**Background**

Robot integrators want pneumatic two-finger parallel grippers from stock, ready with fingers. We need a range of three: a universal one (A) for loading machines, one for small parts (B), and a flat one (C) for cells with little headroom.

**Goals**

Forces are the sum of both jaws, near the jaws, at 6 bar.

- A: 660 N, 10 mm of travel per jaw, 3.3 kg payload; round bars of 20 to 30 mm and flat work.
- B: 110 N, 6 mm per jaw, 0.55 kg; pins of 5 to 6 mm; no free play in the jaws.
- C: 130 N, 15 mm per jaw, 0.65 kg; flat-sided parts 60 to 75 mm wide.
- Payloads are held by friction alone, at a coefficient of 0.1 and a safety factor of 2.
- Both jaws move in step. A stroke takes 0.1 s at most.
- Each gripper can report that it has gripped or shut.

**Constraints**

- Mounting face to fingertip: 175, 70 and 115 mm at most for A, B and C. Thickness without hose fittings: 60, 30 and 45 mm. On C, the face that carries the fingers lies at most 35 mm under the mounting face.
- The three with their fingers weigh under 2 kg together.
- Robot adapters: A, four M6 on 66 x 38 mm with 10 mm centring sleeves; B, two M3 30 mm apart with 5 mm sleeves; C, two M4 30 mm apart with 6 mm sleeves.
- Customers' switches have plain barrels of 8 mm (A), 3 mm (B) and 4 mm (C).
- Filtered air, up to 8 bar, from a 5/2 valve that keeps its position in an emergency stop. Factory dust and chips.
- 10,000 of each size a year. A premium product: stiffness and life come before price.
- The maker is an automation-components firm with its own machining and assembly, and suppliers for castings, forgings, mouldings, sheet work, gears, heat treatment, grinding and coatings.

---

Three grippers share a supply and a market, but not a problem. A needs force, B needs jaws without play, and C needs a long stroke in little depth. I give each its own drive and share only habits: double-acting pistons, wrought aluminium round the air, steel where things slide or roll. The valve keeps its position in an emergency stop, so I leave out springs to hold the grip. By itself, a gripper would then let go if the supply failed. A pilot-operated check valve with a hand vent therefore comes in the box with each gripper. It goes into the closing hose, close to the port, and the opening hose pilots it. How long it holds is to be tested, and a leak between valve and gripper still lets the part go. That hazard stays open: the buyer must say whether guards keep people clear of a falling part. The valve isn't in the model yet.

**A: 660 N in 60 mm of thickness**

My first thought is a piston for each jaw. Each would have to give 330 N, which at 0.6 N/mm² is 550 mm², a bore of 26.5 mm. Two side by side take 53 of the 60 mm and leave 7 for three walls and the switches. One large piston across the jaws, with a wedge to turn its motion, is better. It also keeps the jaws in step without gears.

A round piston of the same area would be 43 mm across and would leave no wall to the switch slots in the front of a 50 mm housing. An oval of 48 x 36 leaves about 3 mm. On the closing side, less the 12 mm stem, it has 1,337 mm² and gives 802 N.

The wedge's hooks run at 30 degrees to the stem, so 17.4 mm of piston moves each jaw 17.4 x tan 30 = 10.05 mm. With a friction of 0.1 in slot and guide, the jaws get 802 x (1/tan 35.7 - 0.1) = 1,036 N. Hooks at 37.5 degrees would need only 13 mm of piston and a housing 9 mm lower. But they give 770 N, of which I estimate 565 N at the tips, and flat work needs 647 N there. The centring sleeves and the 60 mm leave no room for a big enough piston instead.

The hard part is the guide. At the middle of the fingertip, about 373 N acts 102.9 mm below the middle rib, a moment of 38.4 N m. With the jaw open, about 40 mm of it is still guided, so each end carries about 38,400 / 27 = 1,420 N. I spread that over three trapezoidal ribs a side. The jaws are case-hardened 16MnCr5 in a hard-anodised 7075 channel, with 0.03 mm of play on each flank. No grinding wheel reaches into the jaw's T-slot, so it is milled before hardening with 0.06 mm of play a side; ribs and hooks are ground. A steel plate on each jaw's end covers the ribs against chips, and an aluminium plate covers the wedge.

The fingertips carry a 120 degree V, which takes bars of 18.2 to 34.6 mm and presses them 1/sin 60 = 1.15 times as hard as flat work.

**B: no play in 26 mm**

A sliding guide needs clearance, and a finger multiplies it. Rolling guides can be preloaded. Jaws placed end to end in a 40 mm body would have 20 mm each, room for about half the rollers. I lay them side by side instead, as bars 34 mm long, each on a bought cage of six crossed 3 mm rollers. Needle cages stand between the two jaws, so one gib with four set screws preloads everything at once.

A 21 mm piston with a 5 mm rod closes with 196 N. Slanted keys at 45 degrees turn 6 mm of piston into 6 mm of jaw, and with the same friction 196 / tan 50.7 = 160 N arrives. The guide block is case-hardened steel because one roller track is ground straight into it. The cylinder block above has no track and is aluminium.

**C: 15 mm per jaw under 35 mm**

A wedge fails here. At 45 degrees, 15 mm of jaw needs 15 mm of piston travel and another 15 mm for the wedge, which leaves 5 mm for piston, cover and jaws. So the pistons lie along the jaws. Two 15 mm bores sit side by side with 3.4 mm of metal between them, and each piston drives its own jaw through a pin. One rod pushes while the other pulls: 106 + 89 = 195 N. Bores of 14 mm would give 168 N and hold 0.59 kg, short of the 0.65 kg. At 15 mm the wall under the bores is still 1.1 mm, and 0.8 mm at their wider mouths.

Steel racks and a 20-tooth pinion of module 0.5 keep step; the pinion passes on half the difference, about 8 N. The racks are also the guides: flat ground bars between the body's belly and a rail, with an acetal shoe to take out the roll play. The finger face comes to 31 mm.

Both plugs are held by the foot of the left switch bracket. At 8 bar a plug pushes with 0.8 x 191 = 153 N, and the pistons strike it as well, so this bracket is die-cast aluminium and not plastic. It must not come off under pressure, and this need is missed: anyone can undo its screws, and the check valve may keep air in the bore with the supply off. Each plug therefore needs its own retaining ring, in a slightly longer body. A groove about 0.4 mm deep would leave only 0.8 - 0.4 = 0.4 mm under the mouths, so the body must grow deeper as well, for which the finger face has 35 - 31 = 4 mm to spare. The wall round the ring's groove, and the new places of the bracket and its switch flag, are to be worked out. The bracket stays aluminium even so, because its clamp screw has its thread there.

**Making 10,000 of each**

That volume pays for moulds, press tools and one die-casting die. A's housing, C's body and C's slides are sawn from extruded 7075, milled and hard-anodised. A casting would be cheaper to cut, but casting alloys take a poorer hard coat, and the two bodies hold guides and bores. A's jaws and wedge and B's guide block start as forgings. A's oval piston is milled; the round pistons, plugs, glands and caps are turned. The plastic switch holders are glass-filled nylon. Roller and needle cages, seals, magnets, drive pins, fittings, check valves and screws are bought.

**Air, switches and assembly**

A has two fittings in front for 4 mm tube; B has M3 ports in its right end and C in its back. Leads stay outside. A takes 8 mm switches over adjustable steel cams, and two magnets in its piston serve slim switches in the front slots. B has steel flags, and C has long screws as flags.

A's jaws go in from the ends. The wedge rises into their slots from below with the jaws pushed outward, then piston and cover follow from above. B's jaws, wedge and needle cages go in as one group from below, then the roller cages from the ends, and the gib is set. In C, gland, rack and piston go in from the left, the drive pins from below, and the pinion once both racks stand equally far from the middle.

**Check against the brief**

- Grip near the jaws: A 1,036 N and B 160 N before seal friction, C 195 N of air; all above 660, 110 and 130 N on paper, to be tested.
- Travel: A 10, B 6 and C 15 mm; met.
- Payload of A: the steeper hooks bring 565 x (1/tan 35.7 - 0.1) / (1/tan 43.2 - 0.1) = 756 N to the tips, less about 10 N for a lever that is 4.4 mm longer, so I estimate 746 N. Round bars: 0.1 x 746 x 1.15 / (2 x 9.81) = 4.4 kg. Flat work: 0.1 x 746 / (2 x 9.81) = 3.8 kg, though it bears only on strips about 1 mm wide beside each V. Both are met on paper before seal friction, for which flat work leaves 746 - 647 = 99 N; to be tested.
- Payload of B: an estimated 135 N at the tips holds 0.69 kg, met on paper.
- Payload of C: of the 168 N from 14 mm bores, I estimate 115 N at the tips after seal friction. The 15 mm bores make that 115 x 195 / 168 = 133 N, which holds 0.68 kg. With so little to spare, on an estimate, it isn't shown: the force at the tips is to be measured, and if it falls short, the bores must grow with the body.
- Workpieces: A 18.2 to 34.6 mm bars, B 4.4 to 6.9 mm pins, C 53 to 83 mm between pads; met.
- Free play in B: the preload removes it from the guides, to be tested. Along the travel it is missed: the keys have 0.06 mm of clearance, which gives each jaw 0.06 / cos 45 = 0.08 mm until the air pushes it to one side. A light spring must press each jaw outward against its key, as the work does; its force, out of the 135 - 108 = 27 N that the payload leaves over, and its room are to be worked out. The worst roller may see about 430 N at 8 bar against a static rating near 600 N, an estimate that leaves little for a crash. Preload and crash load are to be worked out before release, and the rollers must grow if the sum passes their rating.
- Jaws in step: met, by wedge, keys and pinion.
- Stroke time: B's narrowest duct, 1.2 mm, passes 327 x 6 mm³ in 0.1 s at 17 m/s, which is easy; to be tested for all three.
- Reporting: met, though B has one switch and reports only shut.
- Face to fingertip: 164, 60 and 101 mm of 175, 70 and 115. Thickness: 50, 26 and 39 mm of 60, 30 and 45. C's finger face: 31 mm of 35. All met.
- Mass: 1.77 to 1.92 kg for the three, by estimate, which is close to the limit, and C's deeper body adds to it; to be weighed. A's housing must lose metal if they pass 2 kg.
- Adapters and switch barrels: A has four M6 on 66 x 38 mm, B two M3 and C two M4, both 30 mm apart, with sleeve seats of 10, 5 and 6 mm; the switch seats are 8.1, 3.05 and 4.05 mm. Met.
- 8 bar: to be tested. The thinnest wall I know of between the air and the outside is 0.6 mm, beside the seal groove at the ends of A's cover. Next come 0.7 mm, in B's guide block round the bore cover's seal, and 0.8 mm, between the groove in A's cover and the notch in its front, between A's ports and the threads of the front cover screws, and under the mouths of C's bores. The lead-ins of these mouths thin the wall to 0.5 mm at the end face, but outside the plugs' seals.
- Dust: A's wedge is covered, and its guides are while the jaws are shut; with the jaws open, about 8 mm of their ribs stands bare. B's tracks and C's racks have no wipers. Life in chips is to be tested, and guides that wear must get wipers or purge air.
- Stiffness and life: not shown. The fingers' bending at full grip is to be worked out, and guides, keys and seals need an endurance run.
- Price: not costed.

**Open points**

The model below doesn't have these changes yet, and each holds up release:

- A, B and C: check valves.
- B: jaw springs.
- C: plug rings.

design.py (build123d, millimetres) builds the pieces and their assembly, and ends with product, the parts list, where each made piece names the folder of its shop programs. Its other words: bodies: what moves as one, the first standing still; joins: how the copies of a body hold; joints: a tree, each at 0 in the pose drawn; stops: copies that meet at the end of a range; loops: pins that close a linkage; couples: gears, screws, belts and cables; order: each copy with the way it comes from, and how far; show: about six seconds of the product at work; stands: false if it is held, hung or bolted down; mounted: what a wall, door or bench holds; planet: wheels on a carrier; part_of: the larger machine; yearly: how many are made in a year; spec: the ratings, loads, sizes and flows of such a product; drives: what moves each axis; tools: tool points with their payload. Part 1 of 3:

FILE: design.py
import math
from collections import namedtuple

from build123d import *


# Three pneumatic parallel grippers: A universal (oval piston, wedge hook, ribbed jaws), B small-parts (wedge, crossed
# rollers), C flat (two pistons, racks and pinion). Each has its datum in the middle of its mounting face, x along the
# jaws' travel. A size named TOP, BOTTOM, FLOOR, SEAT or LEVEL is a depth under that face.

AIR = 0.6  # N/mm2, 6 bar
G18 = 9.73  # ISO 228 G1/8
PITCH = {2: 0.4, 2.5: 0.45, 3: 0.5, 4: 0.7, 5: 0.8, 6: 1, G18: 0.907}
CORE = {2: 1.6, 2.5: 2.05, 3: 2.5, 4: 3.3, 5: 4.2, 6: 5, G18: 8.8}
CLEAR = {2: 2.4, 2.5: 2.9, 3: 3.4, 4: 4.5, 6: 6.6}  # ISO 273 medium
SINK = 2.24  # ISO 10642 head, in diameters
POINT, JIG_POINT, FLAT = 140, 118, 180  # drill points
REAM_STOCK, REAM_ROOM = 0.2, 0.7
LEAD = 0.3  # lead-in at the mouth of threads and seats
CORNER = 1.6  # inside corners of small pockets
SHEET_R = 0.5  # outer corners of thin sheet
DRAFT, MOULD_R = 1, 0.7  # on mouldings and die castings: degrees, and the radius of corners
SEAL_LEAD = 20  # degrees of a cone that leads an O-ring in, ISO 3601-2
GAP = 0.3  # between faces that must not touch
PRISM_ANGLE = 120  # of the V in a fingertip
RUN = 0.04  # running clearance, off the shaft
PRESS, SLIP = 0.02, 0.03  # a dowel's hole is reamed so much under size, or over
UP, DOWN, RIGHT, LEFT, BACK, FRONT = (0, 0, 1), (0, 0, -1), (1, 0, 0), (-1, 0, 0), (0, 1, 0), (0, -1, 0)
BOTH = (1, -1)

Drilling = namedtuple("Drilling", "kind at into d deep lead thread point", defaults=(0, 0, POINT))
Hook = namedtuple("Hook", "angle x level width thick neck groove side_play play")  # its outer face passes through x, level


def drilled(at, into, d, deep, lead=0, point=POINT):
    return Drilling("drill", at, into, d, deep, lead, 0, point)


def counterbored(at, into, d, deep, lead=0):
    return Drilling("drill", at, into, d, deep, lead, point=FLAT)


def countersunk(at, into, screw, deep):
    return drilled(at, into, CLEAR[screw], deep, (SINK * screw - CLEAR[screw]) / 2)


def tapped(at, into, d, thread, deep=None, lead=0, point=POINT):
    return Drilling("tap", at, into, d, deep or round(thread + 1.7 * PITCH[d], 1), lead, thread, point)


def reamed(at, into, d, deep, lead=LEAD, point=POINT):
    return Drilling("ream", at, into, d, deep + REAM_ROOM, lead, deep, point)


def bored(at, into, d, deep, lead=LEAD):
    return Drilling("bore", at, into, d, deep, lead, point=FLAT)


# ---------------------------------------------------------------- sizes of gripper A
A_LENGTH, A_THICK, A_BOTTOM = 104, 50, 70.8
A_HEAD_LENGTH, A_STEP_LEVEL, A_BEVEL = 80, 25, 6.5
A_COVER_LENGTH, A_COVER_SEAT = 54, 7
A_BORE, A_BORE_FLOOR = (48, 36), 36.4  # oval cylinder
A_MOUTH, A_MOUTH_LEVEL = 0.4, 11  # wider, so that the piston seal goes in clear of the air feed
A_STROKE = 17.4  # of the piston
A_SPIGOT, A_COVER_RECESS, A_COVER_RECESS_TOP, A_COVER_VENT = 1, (42, 30), 4, 6
A_COVER_GROOVE = (1.85, 1.15)  # width and depth for a 1.5 cord
A_COVER_SCREW, A_SCREW_NOTCH = (17, 21), (8.6, 3)
A_SLOT_NOTCH = (16, 4)
A_PISTON_TOP = A_COVER_SEAT + A_SPIGOT
A_PISTON_BOTTOM = A_BORE_FLOOR - A_STROKE
A_PISTON_LEVEL = (A_PISTON_TOP + A_PISTON_BOTTOM) / 2
A_PISTON_PLAY, A_PISTON_RELIEF = 0.3, (1, 2)  # the relief lets the air round the rim
A_PISTON_GROOVE, A_QUAD_CORD = (3.2, 2.25), 2.62  # width, and depth from the bore
A_PISTON_POCKET, A_PISTON_POCKET_TOP = (34, 22), 17
A_MAGNET, A_MAGNET_Y = (4, 3), -13.5
A_STEM, A_STEM_TOP = 12, 15.5
A_STEM_GROOVE, A_STEM_SEAL_LEVEL = (14.4, 2), 38.9
A_POCKET, A_POCKET_TOP = (56, 15), 41.4  # takes the hooks when the jaws are shut
A_CHANNEL_TOP, A_SIDE_PLAY = 43.4, 0.15
A_JAW_CORE, A_JAW_WIDTH = 18, 25.5
A_RIB_LEVELS, A_RIB_ROOT, A_RIB_ANGLE, A_RIB_PLAY = (45.5, 50.9, 56.3), 3, 15, 0.03
A_JAW_X, A_JAW_TOP, A_JAW_SEAT = (0.3, 50.3), 43.7, 73.8
A_JAW_STEP = (15.5, 70.5)  # passes over the wedge plate
A_WEDGE_TOP, A_WEDGE_LENGTH, A_WEDGE_LEAD = 41.9, 38, 0.4  # top and ends leave each hook a pointed nose that leads it in
A_HOOK = Hook(30, 13.5, 52.9, 14, 5, 7, 4, 0.2, 0.06)  # the play allows for a slot that is milled to size, then hardened
A_SLANT = A_HOOK[:3]
A_TEE = (A_HOOK.width / 2 + A_HOOK.side_play, A_HOOK.neck / 2 + A_HOOK.side_play, A_HOOK.thick + A_HOOK.groove - GAP)  # the slot's half widths and lip
A_TRAVEL = A_STROKE * math.tan(math.radians(A_HOOK.angle))  # 10 a jaw
A_CAM_GROOVE, A_CAM_GROOVE_X, A_CAM_FLOOR, A_CAM_GROOVE_R = 10, 25.5, 48.4, 3.2
A_CAM_WIDTH, A_CAM_TOP, A_CAM_POST, A_CAM_FOOT = 9.7, 30, 4, (14, 2)  # the foot's reach from the post's middle, and thickness
# With the jaws open, a key reaches the inner cam screw through the switch's bore, and the outer one past the holder.
A_CAM_SETTING, A_CAM_SCREW_X = (5.2, 11.2), (37, 46)  # a slotted foot, either way round, brings the post to any point of the stroke
A_CAMS = ((36, 0, A_CAM_SCREW_X[1]), (42.5, 180, A_CAM_SCREW_X[0]))  # post, turn, screw: right set to "open", left to "gripped"
A_BEND_RELIEF, A_TONGUE_X = (2, 1), 29  # in the jaw, for the wiper's bend; the end of its tongue
A_CAM_SLOT, A_CAM_SLOT_X = 10.6, 43
A_CAM_TUNNEL_X, A_CAM_TUNNEL_TOP = 27.3, 29.6
A_WIPER_T, A_WIPER_WIDTH, A_WIPER_BOTTOM, A_WIPER_RELIEF = 0.8, 26.8, 57.6, 1
A_CAM_SOLE = A_CAM_FLOOR - A_WIPER_T
A_WIPER_RECESS, A_WIPER_RECESS_X, A_WIPER_RECESS_BOTTOM = 27.6, 50, 58.2
A_PLATE, A_PLATE_R = (30, 36, 2.5), 2
A_PLATE_SCREW_Y = 12.6
A_MOUNT = (33, 19)  # four M6 on 66 x 38
A_PORT_X, A_PORT_LEVEL = 24.5, 15.5
A_FITTING = (11.5, 5.5, 4.5)  # body diameter, height, thread length
A_DUCT, A_DUCT_D = (23.3, -15.5), 3.5  # from each port to its end of the bore
A_FEED, A_FEED_D, A_FEED_WIDTH = (16.6, -7.9), 20, 2  # crescents from the ducts into the bore
A_FEED_LEVELS = {-1: 10.6, 1: A_BORE_FLOOR}  # the left port opens, the right one closes
A_SLOT_X, A_SLOT_Y, A_SLOT_D, A_SLOT_MOUTH, A_SLOT_BOTTOM = 4, -23.2, 4.3, 3.6, 42.5  # C-slots for 4 mm switches
A_HOLDER, A_HOLDER_TOP, A_HOLDER_R = (14.5, 25), 5.5, 2
A_HOLDER_SCREWS, A_CLAMP_SCREW, A_HOLDER_SLIT = ((-8, 10), (-8, 19)), (7.7, 15), 0.5
A_HOLDER_CORE_Y = (5.4, 10.8)  # pockets on each side of the switch's bore
A_HOLDER_CORES = ((-1, 13.1, 15.9, 10.5), (-1, 21.9, 23.7, 10), (1, 7.2, 10.8, 12.5), (1, 19.2, 23.3, 12.5))  # side, levels, depth
A_NUT, A_NUT_X = (5.5, 2.4), 44.6  # ISO 4032 M3, in a moulded pocket
A_HOLDER_SEAT_X, A_CLAMP_SEAT_X = 51.5, 51.2  # under the screws' heads; the slit shuts before the clamp screw bottoms
A_FINGER_WIDTH, A_FINGER_SCREW_X = 20, (23.5, 43.5)
A_FINGER_LEG, A_FINGER_FOOT_BOTTOM, A_FINGER_R = (15, 32), 87.8, 5.5
A_KNEE_LEVEL, A_TIP_X, A_TIP_TOP, A_TIP_BOTTOM = 139.8, (5.5, 13), 143.8, 163.8
A_PRISM = (5, 5.5)  # depth and root radius: bars of 18.2 to 34.6 lie on its flanks
A_TIP_SLOT, A_TIP_SLOT_X, A_TIP_SLOT_TOP = 7, 11, 147.8
A_FINGER_SCREW_SEAT, A_FINGER_BORE = 81.8, 11
A_SLEEVE, A_SLEEVE_PLAY = (10, 6.4, 5.8), 0.02
A_FINGER_PROFILE = [(A_FINGER_LEG[0], A_JAW_SEAT), (A_LENGTH / 2, A_JAW_SEAT), (A_LENGTH / 2, A_FINGER_FOOT_BOTTOM),
                    (A_FINGER_LEG[1], A_FINGER_FOOT_BOTTOM), (A_FINGER_LEG[1], A_KNEE_LEVEL), (A_TIP_X[1], A_TIP_BOTTOM),
                    (A_TIP_X[0], A_TIP_BOTTOM), (A_TIP_X[0], A_TIP_TOP), (A_FINGER_LEG[0], A_TIP_TOP)]
A_FACE, A_END = A_THICK / 2, A_HEAD_LENGTH / 2
A_HOLDER_END, A_SENSOR_X = A_END + A_HOLDER[0], A_END + A_HOLDER[0] / 2
A_COVER_SCREWS = [(s * A_COVER_SCREW[0], t * A_COVER_SCREW[1]) for s in BOTH for t in BOTH]
A_PISTON_SCREW_SEAT = A_PISTON_TOP + 3.6
RING_SEAT = 0.75  # face seat of a 1 mm cord

A_HOUSING_HOLES = [
    *[tapped((s * A_MOUNT[0], t * A_MOUNT[1], 0), DOWN, 6, 13, 37, LEAD) for s in BOTH for t in BOTH],
    *[bored((s * A_MOUNT[0], s * A_MOUNT[1], 0), DOWN, A_SLEEVE[0], 3) for s in BOTH],  # locating sleeves
    *[counterbored((s * A_MOUNT[0], t * A_MOUNT[1], -A_BOTTOM), UP, 9, 35.8) for s in BOTH for t in BOTH],
    *[counterbored((s * A_MOUNT[0], -A_FACE, -A_STEP_LEVEL), BACK, 11, 14, LEAD) for s in BOTH],
    *[drilled((s * A_MOUNT[0], A_FACE, -A_STEP_LEVEL), FRONT, CLEAR[6], 37, LEAD) for s in BOTH],
    *[tapped((x, y, -A_COVER_SEAT), DOWN, 4, 7.1) for x, y in A_COVER_SCREWS],
    *[tapped((s * A_PORT_X, -A_FACE, -A_PORT_LEVEL), BACK, G18, 5.9, lead=LEAD, point=FLAT) for s in BOTH],
    *[drilled((s * A_PORT_X, -A_FACE + 7, -A_PORT_LEVEL), BACK, 4, 3.4) for s in BOTH],
    *[counterbored((s * A_DUCT[0], A_DUCT[1], -A_COVER_SEAT), DOWN, A_DUCT_D + 2.1, RING_SEAT) for s in BOTH],
    *[drilled((s * A_DUCT[0], A_DUCT[1], -A_COVER_SEAT), DOWN, A_DUCT_D, to - A_COVER_SEAT) for s, to in ((-1, A_PORT_LEVEL), (1, A_BORE_FLOOR))],
    *[drilled((s * A_SLOT_X, A_SLOT_Y, -A_COVER_SEAT), DOWN, A_SLOT_D, 33.4) for s in BOTH],
    reamed((0, 0, -A_BORE_FLOOR), DOWN, A_STEM, 7),
    *[tapped((0, -s * A_FACE, -A_RIB_LEVELS[1]), (0, s, 0), 5, 6.3, lead=0.7) for s in BOTH],  # purge ports
    *[drilled((0, -s * (A_FACE - 7), -A_RIB_LEVELS[1]), (0, s, 0), 2, 6.5) for s in BOTH],
    *[tapped((s * A_END, s * y, -level), (-s, 0, 0), 3, 5.3, lead=LEAD) for s in BOTH for y, level in A_HOLDER_SCREWS],
    *[tapped((0, s * A_PLATE_SCREW_Y, -A_BOTTOM), UP, 2.5, 6.3) for s in BOTH]]
A_COVER_HOLES = [
    *[drilled((x, y, -A_SCREW_NOTCH[1]), DOWN, CLEAR[4], 4.5) for x, y in A_COVER_SCREWS],
    *[tapped((s * A_DUCT[0], A_DUCT[1], 0), DOWN, 5, 4.3, point=FLAT) for s in BOTH],  # hose-free ports
    *[drilled((s * A_DUCT[0], A_DUCT[1], -A_COVER_SEAT), UP, A_DUCT_D, 2) for s in BOTH]]
A_PISTON_HOLES = [
    counterbored((0, 0, -A_PISTON_TOP), DOWN, 11, A_PISTON_SCREW_SEAT - A_PISTON_TOP),
    bored((0, 0, -A_PISTON_POCKET_TOP), UP, A_STEM, A_PISTON_POCKET_TOP - A_STEM_TOP),
    counterbored((0, 0, -A_STEM_TOP), UP, 9.6, RING_SEAT),
    drilled((0, 0, -A_STEM_TOP), UP, CLEAR[6], 5),
    *[counterbored((s * A_SLOT_X, A_MAGNET_Y, -A_PISTON_TOP), DOWN, A_MAGNET[0] + 0.1, A_MAGNET[1] + 0.2) for s in BOTH]]
A_WEDGE_HOLES = [tapped((0, 0, -A_STEM_TOP), DOWN, 6, 9.7, lead=LEAD)]
A_JAW_HOLES = [
    *[bored((x, 0, -A_JAW_SEAT), UP, A_SLEEVE[0], 3) for x in A_FINGER_SCREW_X],
    *[tapped((x, 0, 3 - A_JAW_SEAT), UP, 6, 8.6) for x in A_FINGER_SCREW_X],
    *[tapped((x, 0, -A_CAM_FLOOR), DOWN, 3, 4.2) for x in A_CAM_SCREW_X]]
A_PLATE_HOLES = [countersunk((0, s * A_PLATE_SCREW_Y, -A_BOTTOM - A_PLATE[2]), UP, 2.5, 3) for s in BOTH]
A_SWITCH_BORE = drilled((A_SENSOR_X, 0, -A_HOLDER_TOP), DOWN, 8.1, 20, point=JIG_POINT)  # for an M8 proximity switch
A_HOLDER_HOLES = [
    *[counterbored((A_HOLDER_END, y, -level), LEFT, 6, A_HOLDER_END - A_HOLDER_SEAT_X) for y, level in A_HOLDER_SCREWS],
    counterbored((A_HOLDER_END, A_CLAMP_SCREW[0], -A_CLAMP_SCREW[1]), LEFT, 6, A_HOLDER_END - A_CLAMP_SEAT_X)]
A_FINGER_HOLES = [
    *[bored((x, 0, -A_JAW_SEAT), DOWN, A_SLEEVE[0], 3) for x in A_FINGER_SCREW_X],
    *[drilled((x, 0, -A_JAW_SEAT - 3), DOWN, CLEAR[6], 6) for x in A_FINGER_SCREW_X],
    *[counterbored((x, 0, -A_TIP_BOTTOM), UP, A_FINGER_BORE, A_TIP_BOTTOM - A_FINGER_SCREW_SEAT) for x in A_FINGER_SCREW_X]]

# ---------------------------------------------------------------- sizes of gripper B
# Two long jaws run side by side. Sizes are those of the rear one, which carries the right finger; the front one is the same, turned round.
B_LENGTH, B_THICK, B_SEAM_LEVEL, B_BOTTOM, B_BEVEL = 40, 26, 13.5, 29, 1.5
B_END, B_FACE = B_LENGTH / 2, B_THICK / 2
B_BORE, B_BORE_TOP, B_STROKE = 21, 2, 6
B_PISTON_LENGTH, B_PISTON_BOSS, B_PISTON_RIM, B_PISTON_PLAY = 4.5, 12, (0.7, 3.6), 0.15
B_GROOVE = (1.3, 0.82)  # width and depth for a 1 mm cord
B_COVER_TOP = B_BORE_TOP + B_STROKE + B_PISTON_LENGTH
B_COVER_D, B_COVER_STEP, B_COVER_SEAT, B_COVER_BOSS, B_COVER_BOTTOM = 24.6, 22, 15.1, 12, 18
B_ROD, B_ROD_SPIGOT = 5, 1.2
B_ROD_TOP = B_COVER_TOP - B_ROD_SPIGOT
B_CHANNEL_TOP, B_JAW_WIDTH, B_SIDE_PLAY = 18.5, 15, 0.5
B_FLANK, B_WALL = B_JAW_WIDTH / 2, B_JAW_WIDTH / 2 + B_SIDE_PLAY
B_HEAD, B_HEAD_LEVEL = (6, 3.4), 26.5  # the wedge's length and height
B_SLANT, B_KEY, B_KEY_Y, B_KEY_PLAY = (45, 0, B_HEAD_LEVEL), 2.7, 4.3, 0.03  # a slanted key on each side of the wedge
B_RELIEF_X, B_RELIEF_Y, B_KEYWAY_Y = (-3.2, 3.2 + B_STROKE), 2.56, 4.5  # room for the wedge in the jaw
B_JAW_X, B_JAW_Y, B_JAW_TOP, B_JAW_BOTTOM = (B_STROKE - B_END, B_END), 0.6, 18.8, 28.2
B_LUG_X, B_JAW_END, B_LUG_BOTTOM, B_FINGER_SCREW_LEVEL = 14, 20.5, 38.5, 33.5
B_ROLLER, B_ROLLER_LEVEL, B_ROLLER_COUNT, B_ROLLER_PITCH = (3, 2.8), 22.5, 6, 5  # size 3 cage, as it is sold by the length
B_CAGE, B_CAGE_X = (B_ROLLER_COUNT * B_ROLLER_PITCH, 0.3, 7), B_STROKE / 4
B_ROLLER_Y, B_VEE = (B_FLANK + B_WALL) / 2, B_ROLLER[0] / math.sqrt(2)
B_NEEDLE, B_NEEDLE_PITCH, B_NEEDLE_CAGE = (2, 6.8), 4, (8, 0.8, 10)  # size 2010 cages between the jaws
B_NEEDLE_X, B_NEEDLE_SLOT = 11.6, (8.6, 1, 1.1)  # the jaws go opposite ways, so each cage stands still, in a slot of the roof
B_NEEDLE_LEDGE = B_ROLLER_LEVEL + B_NEEDLE[1] / 2 + 0.1
B_GIB_POCKET, B_GIB_HIGH, B_GIB_FLOOR, B_GIB_BACK = (38.6, 12), 6, 11.15, 11  # the gib is the rear track
B_GIB_SCREW_X = [s * x for s in BOTH for x in (4.5, 12.5)]  # they preload rollers and needles together
B_RETAINER_T, B_RETAINER_BOTTOM, B_RETAINER_SCREW = B_JAW_END - B_END, 27.2, (3.6, 24.5)
B_RETAINER_Y = B_NEEDLE[0] / 2 + GAP  # its inner edge passes the needles at the ends of the stroke
B_FLAG_T, B_FLAG_Y, B_FLAG_TOP = 1.5, 0.8, 19
B_JAW_TAIL = B_JAW_X[0] - B_RETAINER_T
B_PLATE = (15, 22, 0.5)
B_PLATE_STRAP, B_PLATE_SCREW = (30, 4.4), (12.5, 9.9)  # two ears on the rear land
B_JOIN = (11.5, 10, 2.2)  # screws between the blocks: x, y, depth of the head
B_JOIN_DOWEL, B_JOIN_PIN = (2.5, 6), (-16, 7.5)  # it clocks the blocks about the bore cover
B_PORTS, B_PORT_DEEP = ((-7, 3.4), (2.6, 11.1)), 4.8  # y, level: open, close
B_DUCTS = ((-6.55, 3.05, 1.3, 7.5), (2.6, 11.7, 1.2, 5.5))  # y, level, diameter, length
B_MOUNT_LEVEL, B_MOUNT_X, B_DOWEL_X, B_MOUNT_SPOT = 17, 16, 5, (3.8, 2.7, 0.8)
B_BASE_SCREW_X, B_SLEEVE_SEAT = 15, (5, 1.5)  # two M3 with seats for centring sleeves, to the robot's adapter
B_BRACKET, B_BRACKET_TOP, B_BRACKET_Y = (6, 16.5, 5), 8.4, -9.5
B_BRACKET_SCREW_Y, B_BRACKET_WALL = (-3.2, 1), 1.3  # one screw holds, one clamps; the front end is cored
B_SENSOR_X, B_SENSOR_Y, B_BRACKET_SLIT = -22.4, 4.5, (1.2, -0.8)  # over the shut jaw's flag; the slit's width and root
B_SWITCH = 3.05  # seat of a 3 mm proximity switch
B_BRACKET_LEVEL, B_BRACKET_X = B_BRACKET_TOP + B_BRACKET[2] / 2, -B_END - B_BRACKET[0]
B_FINGER_X, B_FINGER_TOP, B_TIP_X, B_TIP_TOP, B_TIP_BOTTOM = 9, 29.4, (7.5, 12.5), 53, 60
B_PRISM = (1, 1)  # depth and root radius: bars of 4.4 to 6.9 lie on its flanks
B_SCORE = (0.5, 0.25)  # width of the saw cut along the prism's root, and its depth in the finger's inner face
B_NOTCH_LEVEL = (B_TIP_TOP + B_TIP_BOTTOM) / 2
B_JOIN_SCREWS = [(s * B_JOIN[0], t * B_JOIN[1]) for s in BOTH for t in BOTH]
B_FINGER_PROFILE = [(B_FINGER_X, B_FINGER_TOP), (B_LUG_X, B_FINGER_TOP), (B_LUG_X, B_LUG_BOTTOM), (B_JAW_END, B_LUG_BOTTOM),
                    (B_JAW_END, B_LUG_BOTTOM + 1), (B_TIP_X[1], B_TIP_BOTTOM), (B_TIP_X[0], B_TIP_BOTTOM), (B_TIP_X[0], B_TIP_TOP),
                    (B_FINGER_X, B_TIP_TOP)]

B_CYLINDER_HOLES = [
    bored((0, 0, -B_SEAM_LEVEL), UP, B_BORE, B_SEAM_LEVEL - B_BORE_TOP, 0.2),
    reamed((*B_JOIN_PIN, -B_SEAM_LEVEL), UP, B_JOIN_DOWEL[0] + SLIP, 3.3),
    *[reamed((s * B_BASE_SCREW_X, 0, 0), DOWN, *B_SLEEVE_SEAT, point=FLAT) for s in BOTH],
    *[tapped((s * B_BASE_SCREW_X, 0, -B_SLEEVE_SEAT[1] - REAM_ROOM), DOWN, 3, 5.3) for s in BOTH],
    *[counterbored((x, y, 0), DOWN, 4.4, B_JOIN[2]) for x, y in B_JOIN_SCREWS],
    *[drilled((x, y, -B_SEAM_LEVEL), UP, CLEAR[2], 12) for x, y in B_JOIN_SCREWS],
    *[tapped((B_END, y, -level), LEFT, 3, 4, B_PORT_DEEP, point=FLAT) for y, level in B_PORTS],
    *[drilled((B_END - B_PORT_DEEP, y, -level), LEFT, d, deep) for y, level, d, deep in B_DUCTS],
    *[tapped((-B_END, y, -B_BRACKET_LEVEL), RIGHT, 2, 4.7) for y in B_BRACKET_SCREW_Y]]
B_GUIDE_HOLES = [
    bored((0, 0, -B_SEAM_LEVEL), DOWN, B_COVER_D, B_COVER_SEAT - B_SEAM_LEVEL, 0),
    counterbored((0, 0, -B_COVER_SEAT), DOWN, B_COVER_BOSS + GAP, 4),
    reamed((*B_JOIN_PIN, -B_SEAM_LEVEL), DOWN, B_JOIN_DOWEL[0] - PRESS, 3.1),
    *[tapped((x, y, -B_SEAM_LEVEL), DOWN, 2, 7 if y > 0 else 4.7) for x, y in B_JOIN_SCREWS],  # the rear ones run out in the gib's pocket
    *[tapped((s * B_PLATE_SCREW[0], B_PLATE_SCREW[1], B_PLATE[2] - B_BOTTOM), UP, 2, 3.9) for s in BOTH],
    *[tapped((x, B_FACE, -B_ROLLER_LEVEL), FRONT, 2, 3) for x in B_GIB_SCREW_X],
    *[tapped((s * B_MOUNT_X, B_MOUNT_SPOT[2] - B_FACE, -B_MOUNT_LEVEL), BACK, 2.5, 3.4) for s in BOTH],
    *[reamed((s * B_DOWEL_X, -B_FACE, -B_MOUNT_LEVEL), BACK, 2.5, 1.5, 0, FLAT) for s in BOTH]]
B_WEDGE_HOLES = [tapped((0, 0, -B_ROD_TOP), DOWN, 2.5, 5.5, point=JIG_POINT)]
B_JAW_HOLES = [
    drilled((B_JAW_END, 0, -B_FINGER_SCREW_LEVEL), LEFT, CLEAR[3], 7),
    *[tapped((x, B_RETAINER_SCREW[0], -B_RETAINER_SCREW[1]), into, 2, 3.8) for x, into in zip(B_JAW_X, (RIGHT, LEFT))]]
B_BRACKET_HOLES = [drilled((B_BRACKET_X, y, -B_BRACKET_LEVEL), RIGHT, CLEAR[2], 6.5) for y in B_BRACKET_SCREW_Y]
B_FINGER_HOLES = [tapped((B_LUG_X, 0, -B_FINGER_SCREW_LEVEL), LEFT, 3, 6.2, lead=LEAD)]

# ---------------------------------------------------------------- sizes of gripper C
# Sizes are those of the front slide and rack, which work the right finger; the rear set is the same, turned round.
# Both cylinders lie to the left of the flutes: one rod pushes its rack while the other pulls.
C_LENGTH, C_THICK, C_FLANGE_BOTTOM, C_WEB_BOTTOM = 80, 39, 12.5, 25.5
C_END, C_FACE = C_LENGTH / 2, C_THICK / 2
C_SHUT, C_OPEN = -4, 11  # travel of a jaw from where it stands
C_STROKE = C_OPEN - C_SHUT
C_BORE, C_BORE_Y, C_BORE_LEVEL = 15, 9.2, 8.7
C_MOUTH, C_MOUTH_X = C_BORE + 2 * LEAD, -33  # wider, so that the piston seal goes in clear of port and feed
C_CONE = LEAD / math.tan(math.radians(SEAL_LEAD))  # length of a lead-in
C_PLUG, C_PLUG_NOSE, C_PLUG_SEAL = 4.6, (8, 1.4), 2.6  # its rim lies in the mouth's lead-in, under the bright bracket
C_PISTON_HEAD, C_PISTON_PLAY = 4.2, 0.08
C_GROOVE = (2, 1.28)  # width and depth for a 1.5 cord
C_BUMPER, C_BUMPER_SEAT, C_BUMPER_PROUD = (6, 2), 6.3, 0.5  # it takes the blow on the plug
C_BUFFER = (5.3, 10, 1)  # a rubber washer takes the blow on the gland
C_ROD, C_ROD_EYE, C_ROD_WAY = 6, (5.6, 1.9, 4), 6.2  # the eye's diameter, and its length before and behind the pin
C_GLAND, C_GLAND_PROUD, C_GLAND_PRESS = (10, 3.2), 0.5, 0.04
C_CROWN_X = C_PLUG + C_PLUG_NOSE[1] + C_BUMPER_PROUD - C_END  # of a piston that rests on its plug
C_GLAND_X = C_CROWN_X + C_PISTON_HEAD + C_BUFFER[2] + C_STROKE
C_BORE_END, C_GLAND_END = C_GLAND_X + C_GLAND_PROUD, C_GLAND_X + C_GLAND[1]
C_PIN_X, C_ROD_REACH = -(C_OPEN + C_SHUT) / 2, -C_CROWN_X - C_STROKE / 2
C_PISTONS = ((C_CROWN_X - C_SHUT, -C_BORE_Y), (C_CROWN_X + C_OPEN, C_BORE_Y))  # where the crowns stand: front, rear
C_BELLY_Y, C_BELLY_BOTTOM = 18, 17.3  # wall under the bores, bevelled at 45 degrees
C_ROOF_Y = C_BELLY_Y - (C_BELLY_BOTTOM - C_FLANGE_BOTTOM)
C_WEB_Y, C_RAIL_Y = 5, 13.1
C_TEETH_ROOM_X, C_TEETH_ROOM_Y = 24, 4.2  # from the left end, the web is thinner where the racks' teeth run
C_RAIL_X, C_END_BEVEL = 34, 0.5  # beyond belly and rail, the right end is a plain T
C_GUIDE_HIGH, C_RIB_Y, C_RIB_HIGH, C_GUIDE_PLAY = 5, (9.5, 11.7), 1.1, 0.03  # the rack runs flat between belly and rail, its rib in a groove
C_GUIDE_LEVEL, C_RAIL_TOP = C_BELLY_BOTTOM + C_GUIDE_HIGH / 2, C_BELLY_BOTTOM + C_GUIDE_HIGH
C_RIB_FLOOR = C_RAIL_TOP + C_RIB_HIGH + 0.2
C_MODULE, C_TEETH, C_BACKLASH, C_PINION_WIDTH, C_STUB = 0.5, 20, 0.04, 4.5, 6
C_PITCH_R, C_PINION_BOTTOM = C_MODULE * C_TEETH / 2, C_RAIL_TOP - 0.1
C_WELL, C_WELL_TOP = 12, 17.6  # it holds the pinion and centres the cap
C_CAP_RIM, C_CAP_HIGH = C_WEB_BOTTOM - C_RAIL_TOP, C_WEB_BOTTOM - C_WELL_TOP
C_RACK_X, C_RACK_Y, C_RACK_BOTTOM = (-36, 34), (6.2, 14.2), C_RAIL_TOP - C_GUIDE_PLAY
C_TOOTHED_X, C_GAPS = (-16, 9.5), range(-9, 6)  # this strip clears the body all round
C_SLIDE_X, C_SLIDE_Y, C_SLIDE_TOP, C_SLIDE_BOTTOM = 37, C_RAIL_Y + GAP, C_FLANGE_BOTTOM + GAP, 25.6
C_SLIDE_BEVEL = 4  # clears the belly
C_JAW_X, C_JAW_TOP, C_JAW_SEAT = 4.3, C_SLIDE_BOTTOM + GAP, 31
C_TONGUE_X, C_TONGUE = 20, (7, 1.3)
C_SHOE, C_SHOE_Y = (6, 2), 10  # set against the rail's far side, it takes the roll play out of the guide
C_FINGER_SCREWS = [(C_TONGUE_X + s * 8.5, t * 12.5) for s in (-1, 1) for t in BOTH]
C_RACK_SCREW_X, C_RACK_SPOT, C_RACK_SHIFT = (-13.5, 27.5), (9, 6.6, 3), 1  # the oblong holes let the jaws be centred
C_PIN, C_PIN_PRESS, C_PIN_SLOT, C_PIN_SLOT_TOP = (3.5, 15.8), 0.02, (20.8, 3.9), 11  # drive pin: a DIN 5402 needle of sort 0/-2, pressed flush into the steel rack
C_GALLERY_D, C_GALLERY_MOUTH, C_GALLERY_OFF = 3.2, 7, 5.4  # one over and one under the bores' level
C_FEED, C_FEED_D, C_FEED_WIDTH = (4.75, 2.6), 9, 1.5  # crescents from the bores into the galleries
# The upper gallery joins the front crown to the rear rod side, and opens; the lower one joins the other two, and closes.
C_FEEDS = [(x, s * C_FEED[0], C_BORE_LEVEL + s * t * C_FEED[1]) for x, t in ((C_CROWN_X, 1), (C_BORE_END, -1)) for s in BOTH]
C_PORT_X, C_PORT_LEVEL = (-13.7, -34.3), 6.5  # in the back: open, close
C_MOUNT_X, C_SLEEVE_SEAT = (-6, 24), (6, 1.5)  # two M4 with seats for centring sleeves, to the robot's adapter
C_FLUTE_X, C_FLUTE = 5.7, (5.5, 5)  # width, depth
C_NIPPLE, C_NIPPLE_SHANK, C_NIPPLE_Y = (4, 3.6), (3, 2), C_FLUTE[1] - C_FACE  # they grease the guides by way of the pins' slots
C_RECESS_X, C_RECESS_LEVEL, C_RECESS_DEEP = (15.5, 35.3), 7, 1.2
C_RECESS_GROOVE = (1.5, 3)  # width and depth of the undercut along its step
C_SWITCH, C_SWITCH_Y = 4.05, 3.5  # seat of a 4 mm proximity switch, over the flag
C_BRACKET_END, C_BRACKET_Y, C_BRACKET_LEVELS = 52.5, 10, (0.3, 9.5)
C_BRACKET_SCREW, C_BRACKET_SINK = (-1.5, 4.9), 1
C_BRACKET_LUG, C_PEG, C_PEG_AT = (4, 1.2), (2.4, 2.5), (0, 11.5)  # the lug's width and thickness; its peg keeps the bracket from turning
C_BRACKET_POCKET = (42, 48.2, -7.8, -4.6, 7)  # limits and depth, in the underside
C_BRACKET_CORES = ((1.6, 5.4, 2, 7.8, 4.2), (6.6, 8.6, 2, 7.8, 10.5))  # limits and depth, from the body's side
C_SENSOR_X, C_SLIT, C_SLIT_Y = 47.5, 0.5, -7.2
C_COVER, C_COVER_SEAT, C_COVER_R, C_COVER_EAR = 2.4, 2, 8.2, 2.4  # the bright bracket's foot shuts both plugs in
C_COVER_SCREWS = ((-17, 2.5), (17, 2.5), (0, 20))
C_BARREL, C_BARREL_X, C_BARREL_LEVEL, C_BARREL_R = (8.4, 30), -46.3, 7.2, 1.6
C_CLAMP_Y, C_CLAMP_BOSS, C_CLAMP_SEAT_X = -8.8, 5.6, -53
C_LEAF_Y, C_LEAF_SLIT = (-12.5, 12.5), 1.1  # root and tip of a leaf, freed by a cored slit; the clamp screw pulls between root and switch
C_CORE_DRAFT = 5  # degrees on the blades and pins in the barrel, onto which the aluminium shrinks
C_FLAG_LEVEL, C_FLAG_X = 28.5, (49.5, 34.2)  # set to "shut" and "open"
C_FLAG_NOTCH, C_FLAG_THREAD = (32.5, 8), 7  # the notch's root and width keep the jaw itself away from the switch
C_FINGER_X, C_FOOT_X, C_FOOT_LEVELS = 46, (6.3, 16), (34.5, 38.5)
C_RELIEF_X, C_PAD_X, C_PAD_TOP, C_TIP_X, C_TIP_BOTTOM = 35.5, 30.5, 55.5, 42.5, 101
C_EYE, C_EYE_LEVEL = (23, 18.5), 66
C_SCOOP_TOP, C_SCOOP_R, C_SCOOP_ANGLE = 77, 32, 14

C_BORES = [(s * C_BORE_Y, C_BORE_LEVEL) for s in BOTH]
C_GALLERY_LEVELS = [C_BORE_LEVEL - s * C_GALLERY_OFF for s in BOTH]
C_BODY_HOLES = [
    *[hole for y, level in C_BORES for hole in (
        bored((-C_END, y, -level), RIGHT, C_MOUTH, C_MOUTH_X + C_END, 0),
        bored((C_MOUTH_X, y, -level), RIGHT, C_BORE, C_BORE_END - C_MOUTH_X, 0),
        bored((C_BORE_END, y, -level), RIGHT, C_GLAND[0], C_GLAND_END - C_BORE_END, 0),
        drilled((C_GLAND_END, y, -level), RIGHT, C_ROD_WAY, C_STROKE / 2 + C_ROD_EYE[2] + 1 - C_GLAND_END))],
    *[tapped((-C_END, 0, -level), RIGHT, 4, 5.3, C_GALLERY_MOUTH) for level in C_GALLERY_LEVELS],
    *[drilled((C_GALLERY_MOUTH - C_END, 0, -level), RIGHT, C_GALLERY_D, C_BORE_END + C_END - C_GALLERY_MOUTH) for level in C_GALLERY_LEVELS],
    *[tapped((x, C_FACE, -C_PORT_LEVEL), FRONT, 3, 5.5) for x in C_PORT_X],
    *[tapped((-C_END, y, -level), RIGHT, 2.5, 4.7, point=FLAT) for y, level in C_COVER_SCREWS],
    *[reamed((x, 0, 0), DOWN, *C_SLEEVE_SEAT, point=FLAT) for x in C_MOUNT_X],
    *[tapped((x, 0, -C_SLEEVE_SEAT[1] - REAM_ROOM), DOWN, 4, 8) for x in C_MOUNT_X],
    *[counterbored((s * C_FLUTE_X, C_NIPPLE_Y - 2, -C_BORE_LEVEL), BACK, C_NIPPLE[0] + 0.4, 2) for s in BOTH],
    *[reamed((s * C_FLUTE_X, C_NIPPLE_Y, -C_BORE_LEVEL), BACK, C_NIPPLE_SHANK[0] - PRESS, 3.5, 0) for s in BOTH],
    drilled((C_FLUTE_X, -C_BORE_Y, -C_BORE_LEVEL), BACK, 2.8, 2 * C_BORE_Y - 2.7),  # takes grease to the rear guide
    tapped((C_END, C_BRACKET_SCREW[0], -C_BRACKET_SCREW[1]), LEFT, 3, 6.5),
    drilled((C_END, C_PEG_AT[0], -C_PEG_AT[1]), LEFT, C_PEG[0] + 0.1, C_PEG[1] + 0.5),
    bored((0, 0, -C_WEB_BOTTOM), UP, C_WELL, C_CAP_HIGH),
    tapped((0, 0, -C_WELL_TOP), UP, 3, 7)]
C_SLIDE_HOLES = [
    *[tapped((x, y, -C_JAW_SEAT), UP, 4, 6.5) for x, y in C_FINGER_SCREWS],
    tapped((C_TONGUE_X, C_SHOE_Y, -C_JAW_SEAT - C_TONGUE[1]), UP, 4, 6),
    counterbored((C_TONGUE_X, C_SHOE_Y, -C_JAW_TOP), DOWN, C_SHOE[0], C_SHOE[1], LEAD),
    tapped((C_FLAG_NOTCH[0], C_SWITCH_Y, -C_FLAG_LEVEL), LEFT, 2.5, C_FLAG_THREAD + 1),
    drilled((C_JAW_X, C_SWITCH_Y, -C_FLAG_LEVEL), RIGHT, CLEAR[2.5], C_FLAG_NOTCH[0] - C_FLAG_THREAD - C_JAW_X)]
C_PIN_HOLE = bored((C_PIN_X, -C_BORE_Y, -C_RACK_BOTTOM), UP, C_PIN[0] - C_PIN_PRESS, C_GUIDE_HIGH + 0.5, 0)
C_EYE_HOLE = drilled((C_ROD_EYE[0] / 2, 0, C_ROD_REACH), LEFT, C_PIN[0] + 0.1, C_ROD, point=JIG_POINT)
C_RACK_HOLES = [
    *[tapped((x, -C_RACK_Y[1], -C_GUIDE_LEVEL), BACK, 3, 4.5) for x in C_RACK_SCREW_X],
    counterbored((C_PIN_X, -C_BORE_Y, -C_RAIL_TOP - C_RIB_HIGH), UP, C_PIN[0] + 2.5, C_RIB_HIGH + C_GUIDE_PLAY)]
C_BRACKET_SEAT = counterbored((C_BRACKET_END, C_BRACKET_SCREW[0], -C_BRACKET_SCREW[1]), LEFT, 6.4, C_BRACKET_SINK)
C_COVER_HOLES = [
    *[counterbored((-C_END - C_COVER, y, -level), RIGHT, 5.2, C_COVER - C_COVER_SEAT) for y, level in C_COVER_SCREWS],
    counterbored((C_CLAMP_SEAT_X - 1, C_CLAMP_Y, -C_BARREL_LEVEL), RIGHT, C_CLAMP_BOSS + 1, 1),
    drilled((C_CLAMP_SEAT_X, C_CLAMP_Y, -C_BARREL_LEVEL), RIGHT, CLEAR[3], C_BARREL_X - C_CLAMP_SEAT_X),
    tapped((C_BARREL_X, C_CLAMP_Y, -C_BARREL_LEVEL), RIGHT, 3, 7.4),
    drilled((C_BARREL_X, -C_SWITCH_Y, C_BARREL[0] / 2 - C_BARREL_LEVEL), DOWN, C_SWITCH, C_BARREL[0] + GAP, point=JIG_POINT)]
C_FINGER_HOLES = [drilled((x, y, -C_JAW_SEAT), DOWN, CLEAR[4], 8.5) for x, y in C_FINGER_SCREWS]


# ---------------------------------------------------------------- sketch planes and shared features
def plan(depth):
    """Sketches in x and y, at a depth under the mounting face; extrudes upward."""
    return Plane.XY.offset(-depth)


def side(y):
    """Sketches in x and depth; extrudes toward the back."""
    return Plane((0, y, 0), x_dir=RIGHT, z_dir=BACK)


def end(x):
    """Sketches in y and depth; extrudes toward the left."""
    return Plane((x, 0, 0), x_dir=BACK, z_dir=LEFT)


def slanted(angle, x, level):
    """Sketches across a line that rises to the right through x, level: y, and the height over the line; extrudes along it."""
    a = math.radians(angle)
    return Plane((x, 0, -level), x_dir=BACK, z_dir=(math.sin(a), 0, math.cos(a)))


def span(u0, u1, v0, v1, r=0, mode=Mode.ADD):
    """A rectangle by its limits."""
    with Locations(((u0 + u1) / 2, (v0 + v1) / 2)):
        if r:
            RectangleRounded(abs(u1 - u0), abs(v1 - v0), r, mode=mode)
        else:
            Rectangle(abs(u1 - u0), abs(v1 - v0), mode=mode)


def mirrored(half):
    return [*half, *[(-u, v) for u, v in reversed(half)]]


def corners(sketch, *spots):
    return [min(sketch.vertices(), key=lambda v: math.dist((v.X, v.Y), spot)) for spot in spots]


def bevelled(length, width, along, over):
    """A rectangle with its corners cut off."""
    x, y = length / 2, width / 2
    return mirrored([(x - along, -y), (x, over - y), (x, y - over), (x - along, y)])


def pilot(hole):
    """The drill that goes before the tap or reamer."""
    return {"tap": CORE.get(hole.d), "ream": hole.d - REAM_STOCK}.get(hole.kind, hole.d)


def drill(holes):
    """Cuts each hole with its lead-in, thread or reamed length, and drill point."""
    for h in holes:
        r, core = h.d / 2, pilot(h) / 2
        wall = [(r + h.lead, 0), (r, h.lead)] if h.lead else [(r, 0)]
        wall += [(r, h.thread), (core, h.thread)] if h.thread else []
        tip = core * math.tan(math.radians(90 - h.point / 2))
        mouth = Plane(h.at, z_dir=h.into)
        with BuildSketch(Plane(h.at, x_dir=mouth.x_dir, z_dir=-mouth.y_dir)) as section:
            Polygon((0, 0), *wall, (core, h.deep), (0, h.deep + tip), align=None)
        revolve(section.sketch, Axis(h.at, h.into), mode=Mode.SUBTRACT)


def prism(face, deep):
    """The corners of a V in a gripping face that looks toward the middle."""
    half = deep * math.tan(math.radians(PRISM_ANGLE / 2))
    return [(face, -half), (face + deep, 0), (face, half)]


def wedge_profile(grow=0):
    a = math.radians(A_HOOK.angle)
    x = A_HOOK.x + grow / math.cos(a)
    return mirrored([(A_WEDGE_LENGTH / 2, A_WEDGE_TOP), (A_WEDGE_LENGTH / 2, A_HOOK.level - (A_WEDGE_LENGTH / 2 - x) / math.tan(a)), (x, A_HOOK.level)])


def ribbed_section(top, bottom, side_play=0, flank_play=0):
    """Jaw or channel of gripper A: three trapezoidal ribs a side."""
    slope, root, tip = math.tan(math.radians(A_RIB_ANGLE)), A_JAW_CORE / 2 + side_play, A_JAW_WIDTH / 2 + side_play
    at_root, at_tip = (A_RIB_ROOT / 2 + flank_play - (y - A_JAW_CORE / 2) * slope for y in (root, tip))
    ribs = [p for v in A_RIB_LEVELS for p in ((root, v - at_root), (tip, v - at_tip), (tip, v + at_tip), (root, v + at_root))]
    return mirrored([(root, top), *ribs, (root, bottom)])


def oval(grow=0):
    return A_BORE[0] + 2 * grow, A_BORE[1] + 2 * grow

# ---------------------------------------------------------------- pieces of gripper A
def make_a_housing():
    with BuildPart() as housing:
        with BuildSketch(plan(A_BOTTOM)):
            Polygon(*bevelled(A_LENGTH, A_THICK, A_LENGTH / 2 - A_END, A_BEVEL), align=None)
        extrude(amount=A_BOTTOM - A_STEP_LEVEL)
        with BuildSketch(side(0)):
            span(-A_END, A_END, 0, A_STEP_LEVEL)
            span(-A_COVER_LENGTH / 2, A_COVER_LENGTH / 2, 0, A_COVER_SEAT, mode=Mode.SUBTRACT)
        extrude(amount=A_FACE, both=True)
        with BuildSketch(end(0)):  # long bevels and the toothed channel
            for s in BOTH:
                Polygon((s * A_FACE, A_BOTTOM - A_BEVEL), (s * A_FACE, A_BOTTOM), (s * (A_FACE - A_BEVEL), A_BOTTOM), align=None)
            Polygon(*ribbed_section(A_CHANNEL_TOP, A_BOTTOM, A_SIDE_PLAY, A_RIB_PLAY), align=None)
        extrude(amount=A_LENGTH, both=True, mode=Mode.SUBTRACT)
        for s in BOTH:
            with BuildSketch(end(s * A_CAM_SLOT_X)):  # way for the switch
                span(-A_CAM_SLOT / 2, A_CAM_SLOT / 2, A_STEP_LEVEL, A_CHANNEL_TOP)
            with BuildSketch(end(s * A_WIPER_RECESS_X)):
                span(-A_WIPER_RECESS / 2, A_WIPER_RECESS / 2, A_CHANNEL_TOP, A_WIPER_RECESS_BOTTOM, CORNER)
            extrude(amount=-s * A_END, mode=Mode.SUBTRACT)
        with BuildSketch(plan(A_CHANNEL_TOP)):  # tunnels in which the cams leave their switches
            with Locations(*[(s * (A_CAM_TUNNEL_X + A_END / 2), 0) for s in BOTH]):
                SlotOverall(A_END, A_CAM_SLOT)
        extrude(amount=A_CHANNEL_TOP - A_CAM_TUNNEL_TOP, mode=Mode.SUBTRACT)
        with BuildSketch(plan(A_BORE_FLOOR)):
            SlotOverall(*A_BORE)
        extrude(amount=A_BORE_FLOOR, mode=Mode.SUBTRACT)
        with BuildSketch(plan(A_MOUTH_LEVEL)) as mouth:
            SlotOverall(*oval(A_MOUTH))
        extrude(amount=A_MOUTH_LEVEL, mode=Mode.SUBTRACT)
        extrude(mouth.sketch, amount=-2 * A_MOUTH, taper=45, mode=Mode.SUBTRACT)  # lead-in
        for s, level in A_FEED_LEVELS.items():
            with BuildSketch(plan(level)):
                with Locations((s * A_FEED[0], A_FEED[1])):
                    Circle(A_FEED_D / 2)
            extrude(amount=A_FEED_WIDTH, mode=Mode.SUBTRACT)
        with BuildSketch(plan(A_CHANNEL_TOP)):
            SlotOverall(*A_POCKET)
        extrude(amount=A_CHANNEL_TOP - A_POCKET_TOP, mode=Mode.SUBTRACT)
        with Locations((0, 0, -A_STEM_SEAL_LEVEL)):
            Cylinder(A_STEM_GROOVE[0] / 2, A_STEM_GROOVE[1], mode=Mode.SUBTRACT)
        with BuildSketch(side(-A_FACE)):  # mouths of the switch slots
            with Locations(*[(s * A_SLOT_X, A_SLOT_BOTTOM / 2) for s in BOTH]):
                SlotOverall(A_SLOT_BOTTOM, A_SLOT_MOUTH, rotation=90)
        extrude(amount=A_FACE + A_SLOT_Y, mode=Mode.SUBTRACT)
        drill(A_HOUSING_HOLES)
    return housing.part


def make_a_cover():
    with BuildPart() as cover:
        with BuildSketch(plan(A_COVER_SEAT)):
            Rectangle(A_COVER_LENGTH - GAP, A_THICK)
            span(-A_SLOT_NOTCH[0] / 2, A_SLOT_NOTCH[0] / 2, -A_THICK, A_SLOT_NOTCH[1] - A_FACE, CORNER, Mode.SUBTRACT)
        extrude(amount=A_COVER_SEAT)
        with BuildSketch(plan(A_COVER_SEAT)):  # seal groove
            SlotOverall(*oval(A_MOUTH + A_COVER_GROOVE[0]))
        extrude(amount=A_COVER_GROOVE[1], mode=Mode.SUBTRACT)
        with BuildSketch(plan(A_PISTON_TOP)):  # spigot, which also stops the piston
            SlotOverall(*oval(A_MOUTH - RUN))
        extrude(amount=A_SPIGOT + A_COVER_GROOVE[1])
        chamfer(cover.faces().sort_by(Axis.Z)[0].edges(), LEAD)
        with BuildSketch(plan(A_PISTON_TOP)):
            SlotOverall(*A_COVER_RECESS)
        extrude(amount=A_PISTON_TOP - A_COVER_RECESS_TOP, mode=Mode.SUBTRACT)
        with BuildSketch(plan(A_PISTON_TOP)):  # lets the air through the spigot
            Rectangle(A_COVER_LENGTH, A_COVER_VENT)
        extrude(amount=A_SPIGOT, mode=Mode.SUBTRACT)
        with BuildSketch(plan(A_SCREW_NOTCH[1])):
            for x, y in A_COVER_SCREWS:
                with Locations((x, 1.5 * y)):
                    SlotCenterToCenter(abs(y), A_SCREW_NOTCH[0], rotation=90)
        extrude(amount=A_SCREW_NOTCH[1], mode=Mode.SUBTRACT)
        drill(A_COVER_HOLES)
    return cover.part


def make_a_piston():
    half = (A_PISTON_BOTTOM - A_PISTON_TOP) / 2
    with BuildPart() as piston:
        with BuildSketch(plan(A_PISTON_LEVEL)):
            SlotOverall(*oval(-A_PISTON_RELIEF[0]))
        extrude(amount=half, both=True)
        with BuildSketch(plan(A_PISTON_LEVEL)):
            SlotOverall(*oval(-A_PISTON_PLAY / 2))
        extrude(amount=half - A_PISTON_RELIEF[1], both=True)
        with BuildSketch(plan(A_PISTON_LEVEL)):
            SlotOverall(*oval())
            SlotOverall(*oval(-A_PISTON_GROOVE[1]), mode=Mode.SUBTRACT)
        extrude(amount=A_PISTON_GROOVE[0] / 2, both=True, mode=Mode.SUBTRACT)
        with BuildSketch(plan(A_PISTON_BOTTOM)):
            SlotOverall(*A_PISTON_POCKET)
        extrude(amount=A_PISTON_BOTTOM - A_PISTON_POCKET_TOP, mode=Mode.SUBTRACT)
        drill(A_PISTON_HOLES)
    return piston.part


def make_a_wedge():
    with BuildPart() as wedge:
        with BuildSketch(side(0)):
            Polygon(*wedge_profile(), align=None)
        extrude(amount=A_HOOK.width / 2, both=True)
        chamfer([e for f in wedge.faces().filter_by(Plane.XZ) for e in f.edges()], A_WEDGE_LEAD)
        with BuildSketch(slanted(*A_SLANT)):  # two grooves part each hook from the middle
            for s in BOTH:
                span(s * A_HOOK.neck / 2, s * A_HOOK.width, A_HOOK.thick, A_HOOK.thick + A_HOOK.groove)
        grooves = extrude(amount=A_WEDGE_LENGTH, both=True, mode=Mode.SUBTRACT)
        mirror(grooves, Plane.YZ, mode=Mode.SUBTRACT)
        with BuildSketch(plan(A_WEDGE_TOP)):
            Circle((A_STEM - RUN) / 2)
        extrude(amount=A_WEDGE_TOP - A_STEM_TOP)
        chamfer(wedge.faces().sort_by(Axis.Z)[-1].edges(), LEAD)
        drill(A_WEDGE_HOLES)
    return wedge.part


def make_a_jaw():
    inner, outer = A_JAW_X
    wide, neck, lip = A_TEE
    with BuildPart() as jaw:
        with BuildSketch(end(outer)):
            Polygon(*ribbed_section(A_JAW_TOP, A_JAW_SEAT), align=None)
        extrude(amount=outer - inner)
        chamfer(jaw.faces().sort_by(Axis.X)[0].edges(), LEAD)  # leads the ribs into the channel
        with BuildSketch(side(0)):
            span(0, A_JAW_STEP[0], A_JAW_STEP[1], A_JAW_SEAT)
        extrude(amount=A_JAW_WIDTH, both=True, mode=Mode.SUBTRACT)
        with BuildSketch(slanted(*A_SLANT)):  # T-slot, open toward the wedge
            span(-wide, wide, -A_HOOK.play, A_HOOK.thick + A_HOOK.play)
            span(-neck, neck, 0, lip)
            span(-wide, wide, lip, outer)
        extrude(amount=outer, both=True, mode=Mode.SUBTRACT)
        with BuildSketch(plan(A_CAM_FLOOR)):  # groove for the switch cam
            span(A_CAM_GROOVE_X, 2 * outer, -A_CAM_GROOVE / 2, A_CAM_GROOVE / 2, A_CAM_GROOVE_R)
        extrude(amount=A_CAM_FLOOR - A_JAW_TOP, mode=Mode.SUBTRACT)
        with BuildSketch(plan(A_CAM_FLOOR)):
            span(outer - A_BEND_RELIEF[0], 2 * outer, -A_CAM_GROOVE / 2, A_CAM_GROOVE / 2, CORNER)
        extrude(amount=-A_BEND_RELIEF[1], mode=Mode.SUBTRACT)
        drill(A_JAW_HOLES)
    return jaw.part


def make_a_wiper():
    """T-shaped plate over the ends of the ribs; its tongue lies under the switch cam."""
    x, t, tongue = A_JAW_X[1], A_WIPER_T, A_CAM_WIDTH / 2
    with BuildPart() as wiper:
        with BuildSketch(end(x + t)):
            span(-A_WIPER_WIDTH / 2, A_WIPER_WIDTH / 2, A_JAW_TOP, A_WIPER_BOTTOM, CORNER - GAP)
            span(GAP - A_JAW_CORE / 2, A_JAW_CORE / 2 - GAP, A_CAM_FLOOR, A_JAW_SEAT - GAP, SHEET_R)
            span(-tongue, tongue, 0, A_CAM_FLOOR + t, mode=Mode.SUBTRACT)
            for s in BOTH:
                span(s * tongue, s * (tongue + A_WIPER_RELIEF), 0, A_CAM_FLOOR + 2 * t, mode=Mode.SUBTRACT)
        extrude(amount=t)
        with BuildSketch(side(0)) as bend:
            span(A_TONGUE_X, x + t, A_CAM_FLOOR - t, A_CAM_FLOOR)
            span(x, x + t, A_CAM_FLOOR, A_CAM_FLOOR + 2 * t)
            fillet(corners(bend, (x + t, A_CAM_FLOOR - t)), 2 * t)
            fillet(corners(bend, (x, A_CAM_FLOOR)), t)
        extrude(amount=tongue, both=True)
        with Locations(*[(at, 0, -A_CAM_FLOOR) for at in A_CAM_SCREW_X]):
            Hole(CLEAR[3] / 2)
    return wiper.part


def make_a_cam():
    """Its post stands at x = 0."""
    with BuildPart() as cam:
        with BuildSketch(plan(A_CAM_SOLE)):
            span(0, A_CAM_FOOT[0], -A_CAM_WIDTH / 2, A_CAM_WIDTH / 2)
            SlotCenterPoint((sum(A_CAM_SETTING) / 2, 0), (A_CAM_SETTING[1], 0), CLEAR[3], mode=Mode.SUBTRACT)
        extrude(amount=A_CAM_FOOT[1])
        with BuildSketch(plan(A_CAM_SOLE)):
            Rectangle(A_CAM_POST, A_CAM_WIDTH)
        extrude(amount=A_CAM_SOLE - A_CAM_TOP)
    return cam.part


def make_a_wedge_plate():
    with BuildPart() as plate:
        with BuildSketch(plan(A_BOTTOM + A_PLATE[2])):
            RectangleRounded(*A_PLATE[:2], A_PLATE_R)
        extrude(amount=A_PLATE[2])
        drill(A_PLATE_HOLES)
    return plate.part


def a_holder_pin():
    """Cores the switch's bore, which is then drilled to size."""
    with BuildPart() as pin:
        with BuildSketch(plan(A_STEP_LEVEL)):
            with Locations((A_SENSOR_X, 0)):
                Circle((A_SWITCH_BORE.d - GAP) / 2)
        extrude(amount=A_STEP_LEVEL - A_HOLDER_TOP, taper=DRAFT)
    return pin.part


def a_holder_moulding():
    with BuildPart() as holder:
        with BuildSketch(end(A_END)):
            span(-A_HOLDER[1] / 2, A_HOLDER[1] / 2, A_HOLDER_TOP, A_STEP_LEVEL, A_HOLDER_R)
        extrude(amount=-A_HOLDER[0], taper=DRAFT / 2)
        chamfer(holder.faces().sort_by(Axis.X)[-1].edges(), LEAD)
        for s, top, bottom, deep in A_HOLDER_CORES:  # cored from the housing's side
            with BuildSketch(end(A_END)):
                span(*[s * y for y in A_HOLDER_CORE_Y], top, bottom, MOULD_R)
            extrude(amount=-deep, taper=DRAFT, mode=Mode.SUBTRACT)
        with BuildSketch(end(A_NUT_X)):
            with Locations(A_CLAMP_SCREW):
                RegularPolygon((A_NUT[0] + 0.1) / 2, 6, major_radius=False, rotation=90)
        extrude(amount=A_NUT_X - A_END, taper=-DRAFT, mode=Mode.SUBTRACT)
        with BuildSketch(end(A_HOLDER_SEAT_X)):
            with Locations(*A_HOLDER_SCREWS, A_CLAMP_SCREW):
                Circle(CLEAR[3] / 2)
        extrude(amount=A_HOLDER_SEAT_X - A_END, taper=-DRAFT, mode=Mode.SUBTRACT)
        add(a_holder_pin(), mode=Mode.SUBTRACT)
        drill(A_HOLDER_HOLES)
    return holder.part


def make_a_sensor_holder():
    with BuildPart() as holder:
        add(a_holder_moulding())
        with BuildSketch(plan(A_STEP_LEVEL)):  # sawn slit
            span(A_SENSOR_X - A_HOLDER_SLIT / 2, A_SENSOR_X + A_HOLDER_SLIT / 2, 0, A_HOLDER[1])
        extrude(amount=A_STEP_LEVEL, mode=Mode.SUBTRACT)
        drill([A_SWITCH_BORE])
    return holder.part


def make_a_sleeve():
    d, bore, length = A_SLEEVE
    with BuildPart() as sleeve:
        Cylinder((d - A_SLEEVE_PLAY) / 2, length)
        chamfer(sleeve.edges().filter_by(GeomType.CIRCLE), LEAD)
        Hole(bore / 2)
    return sleeve.part
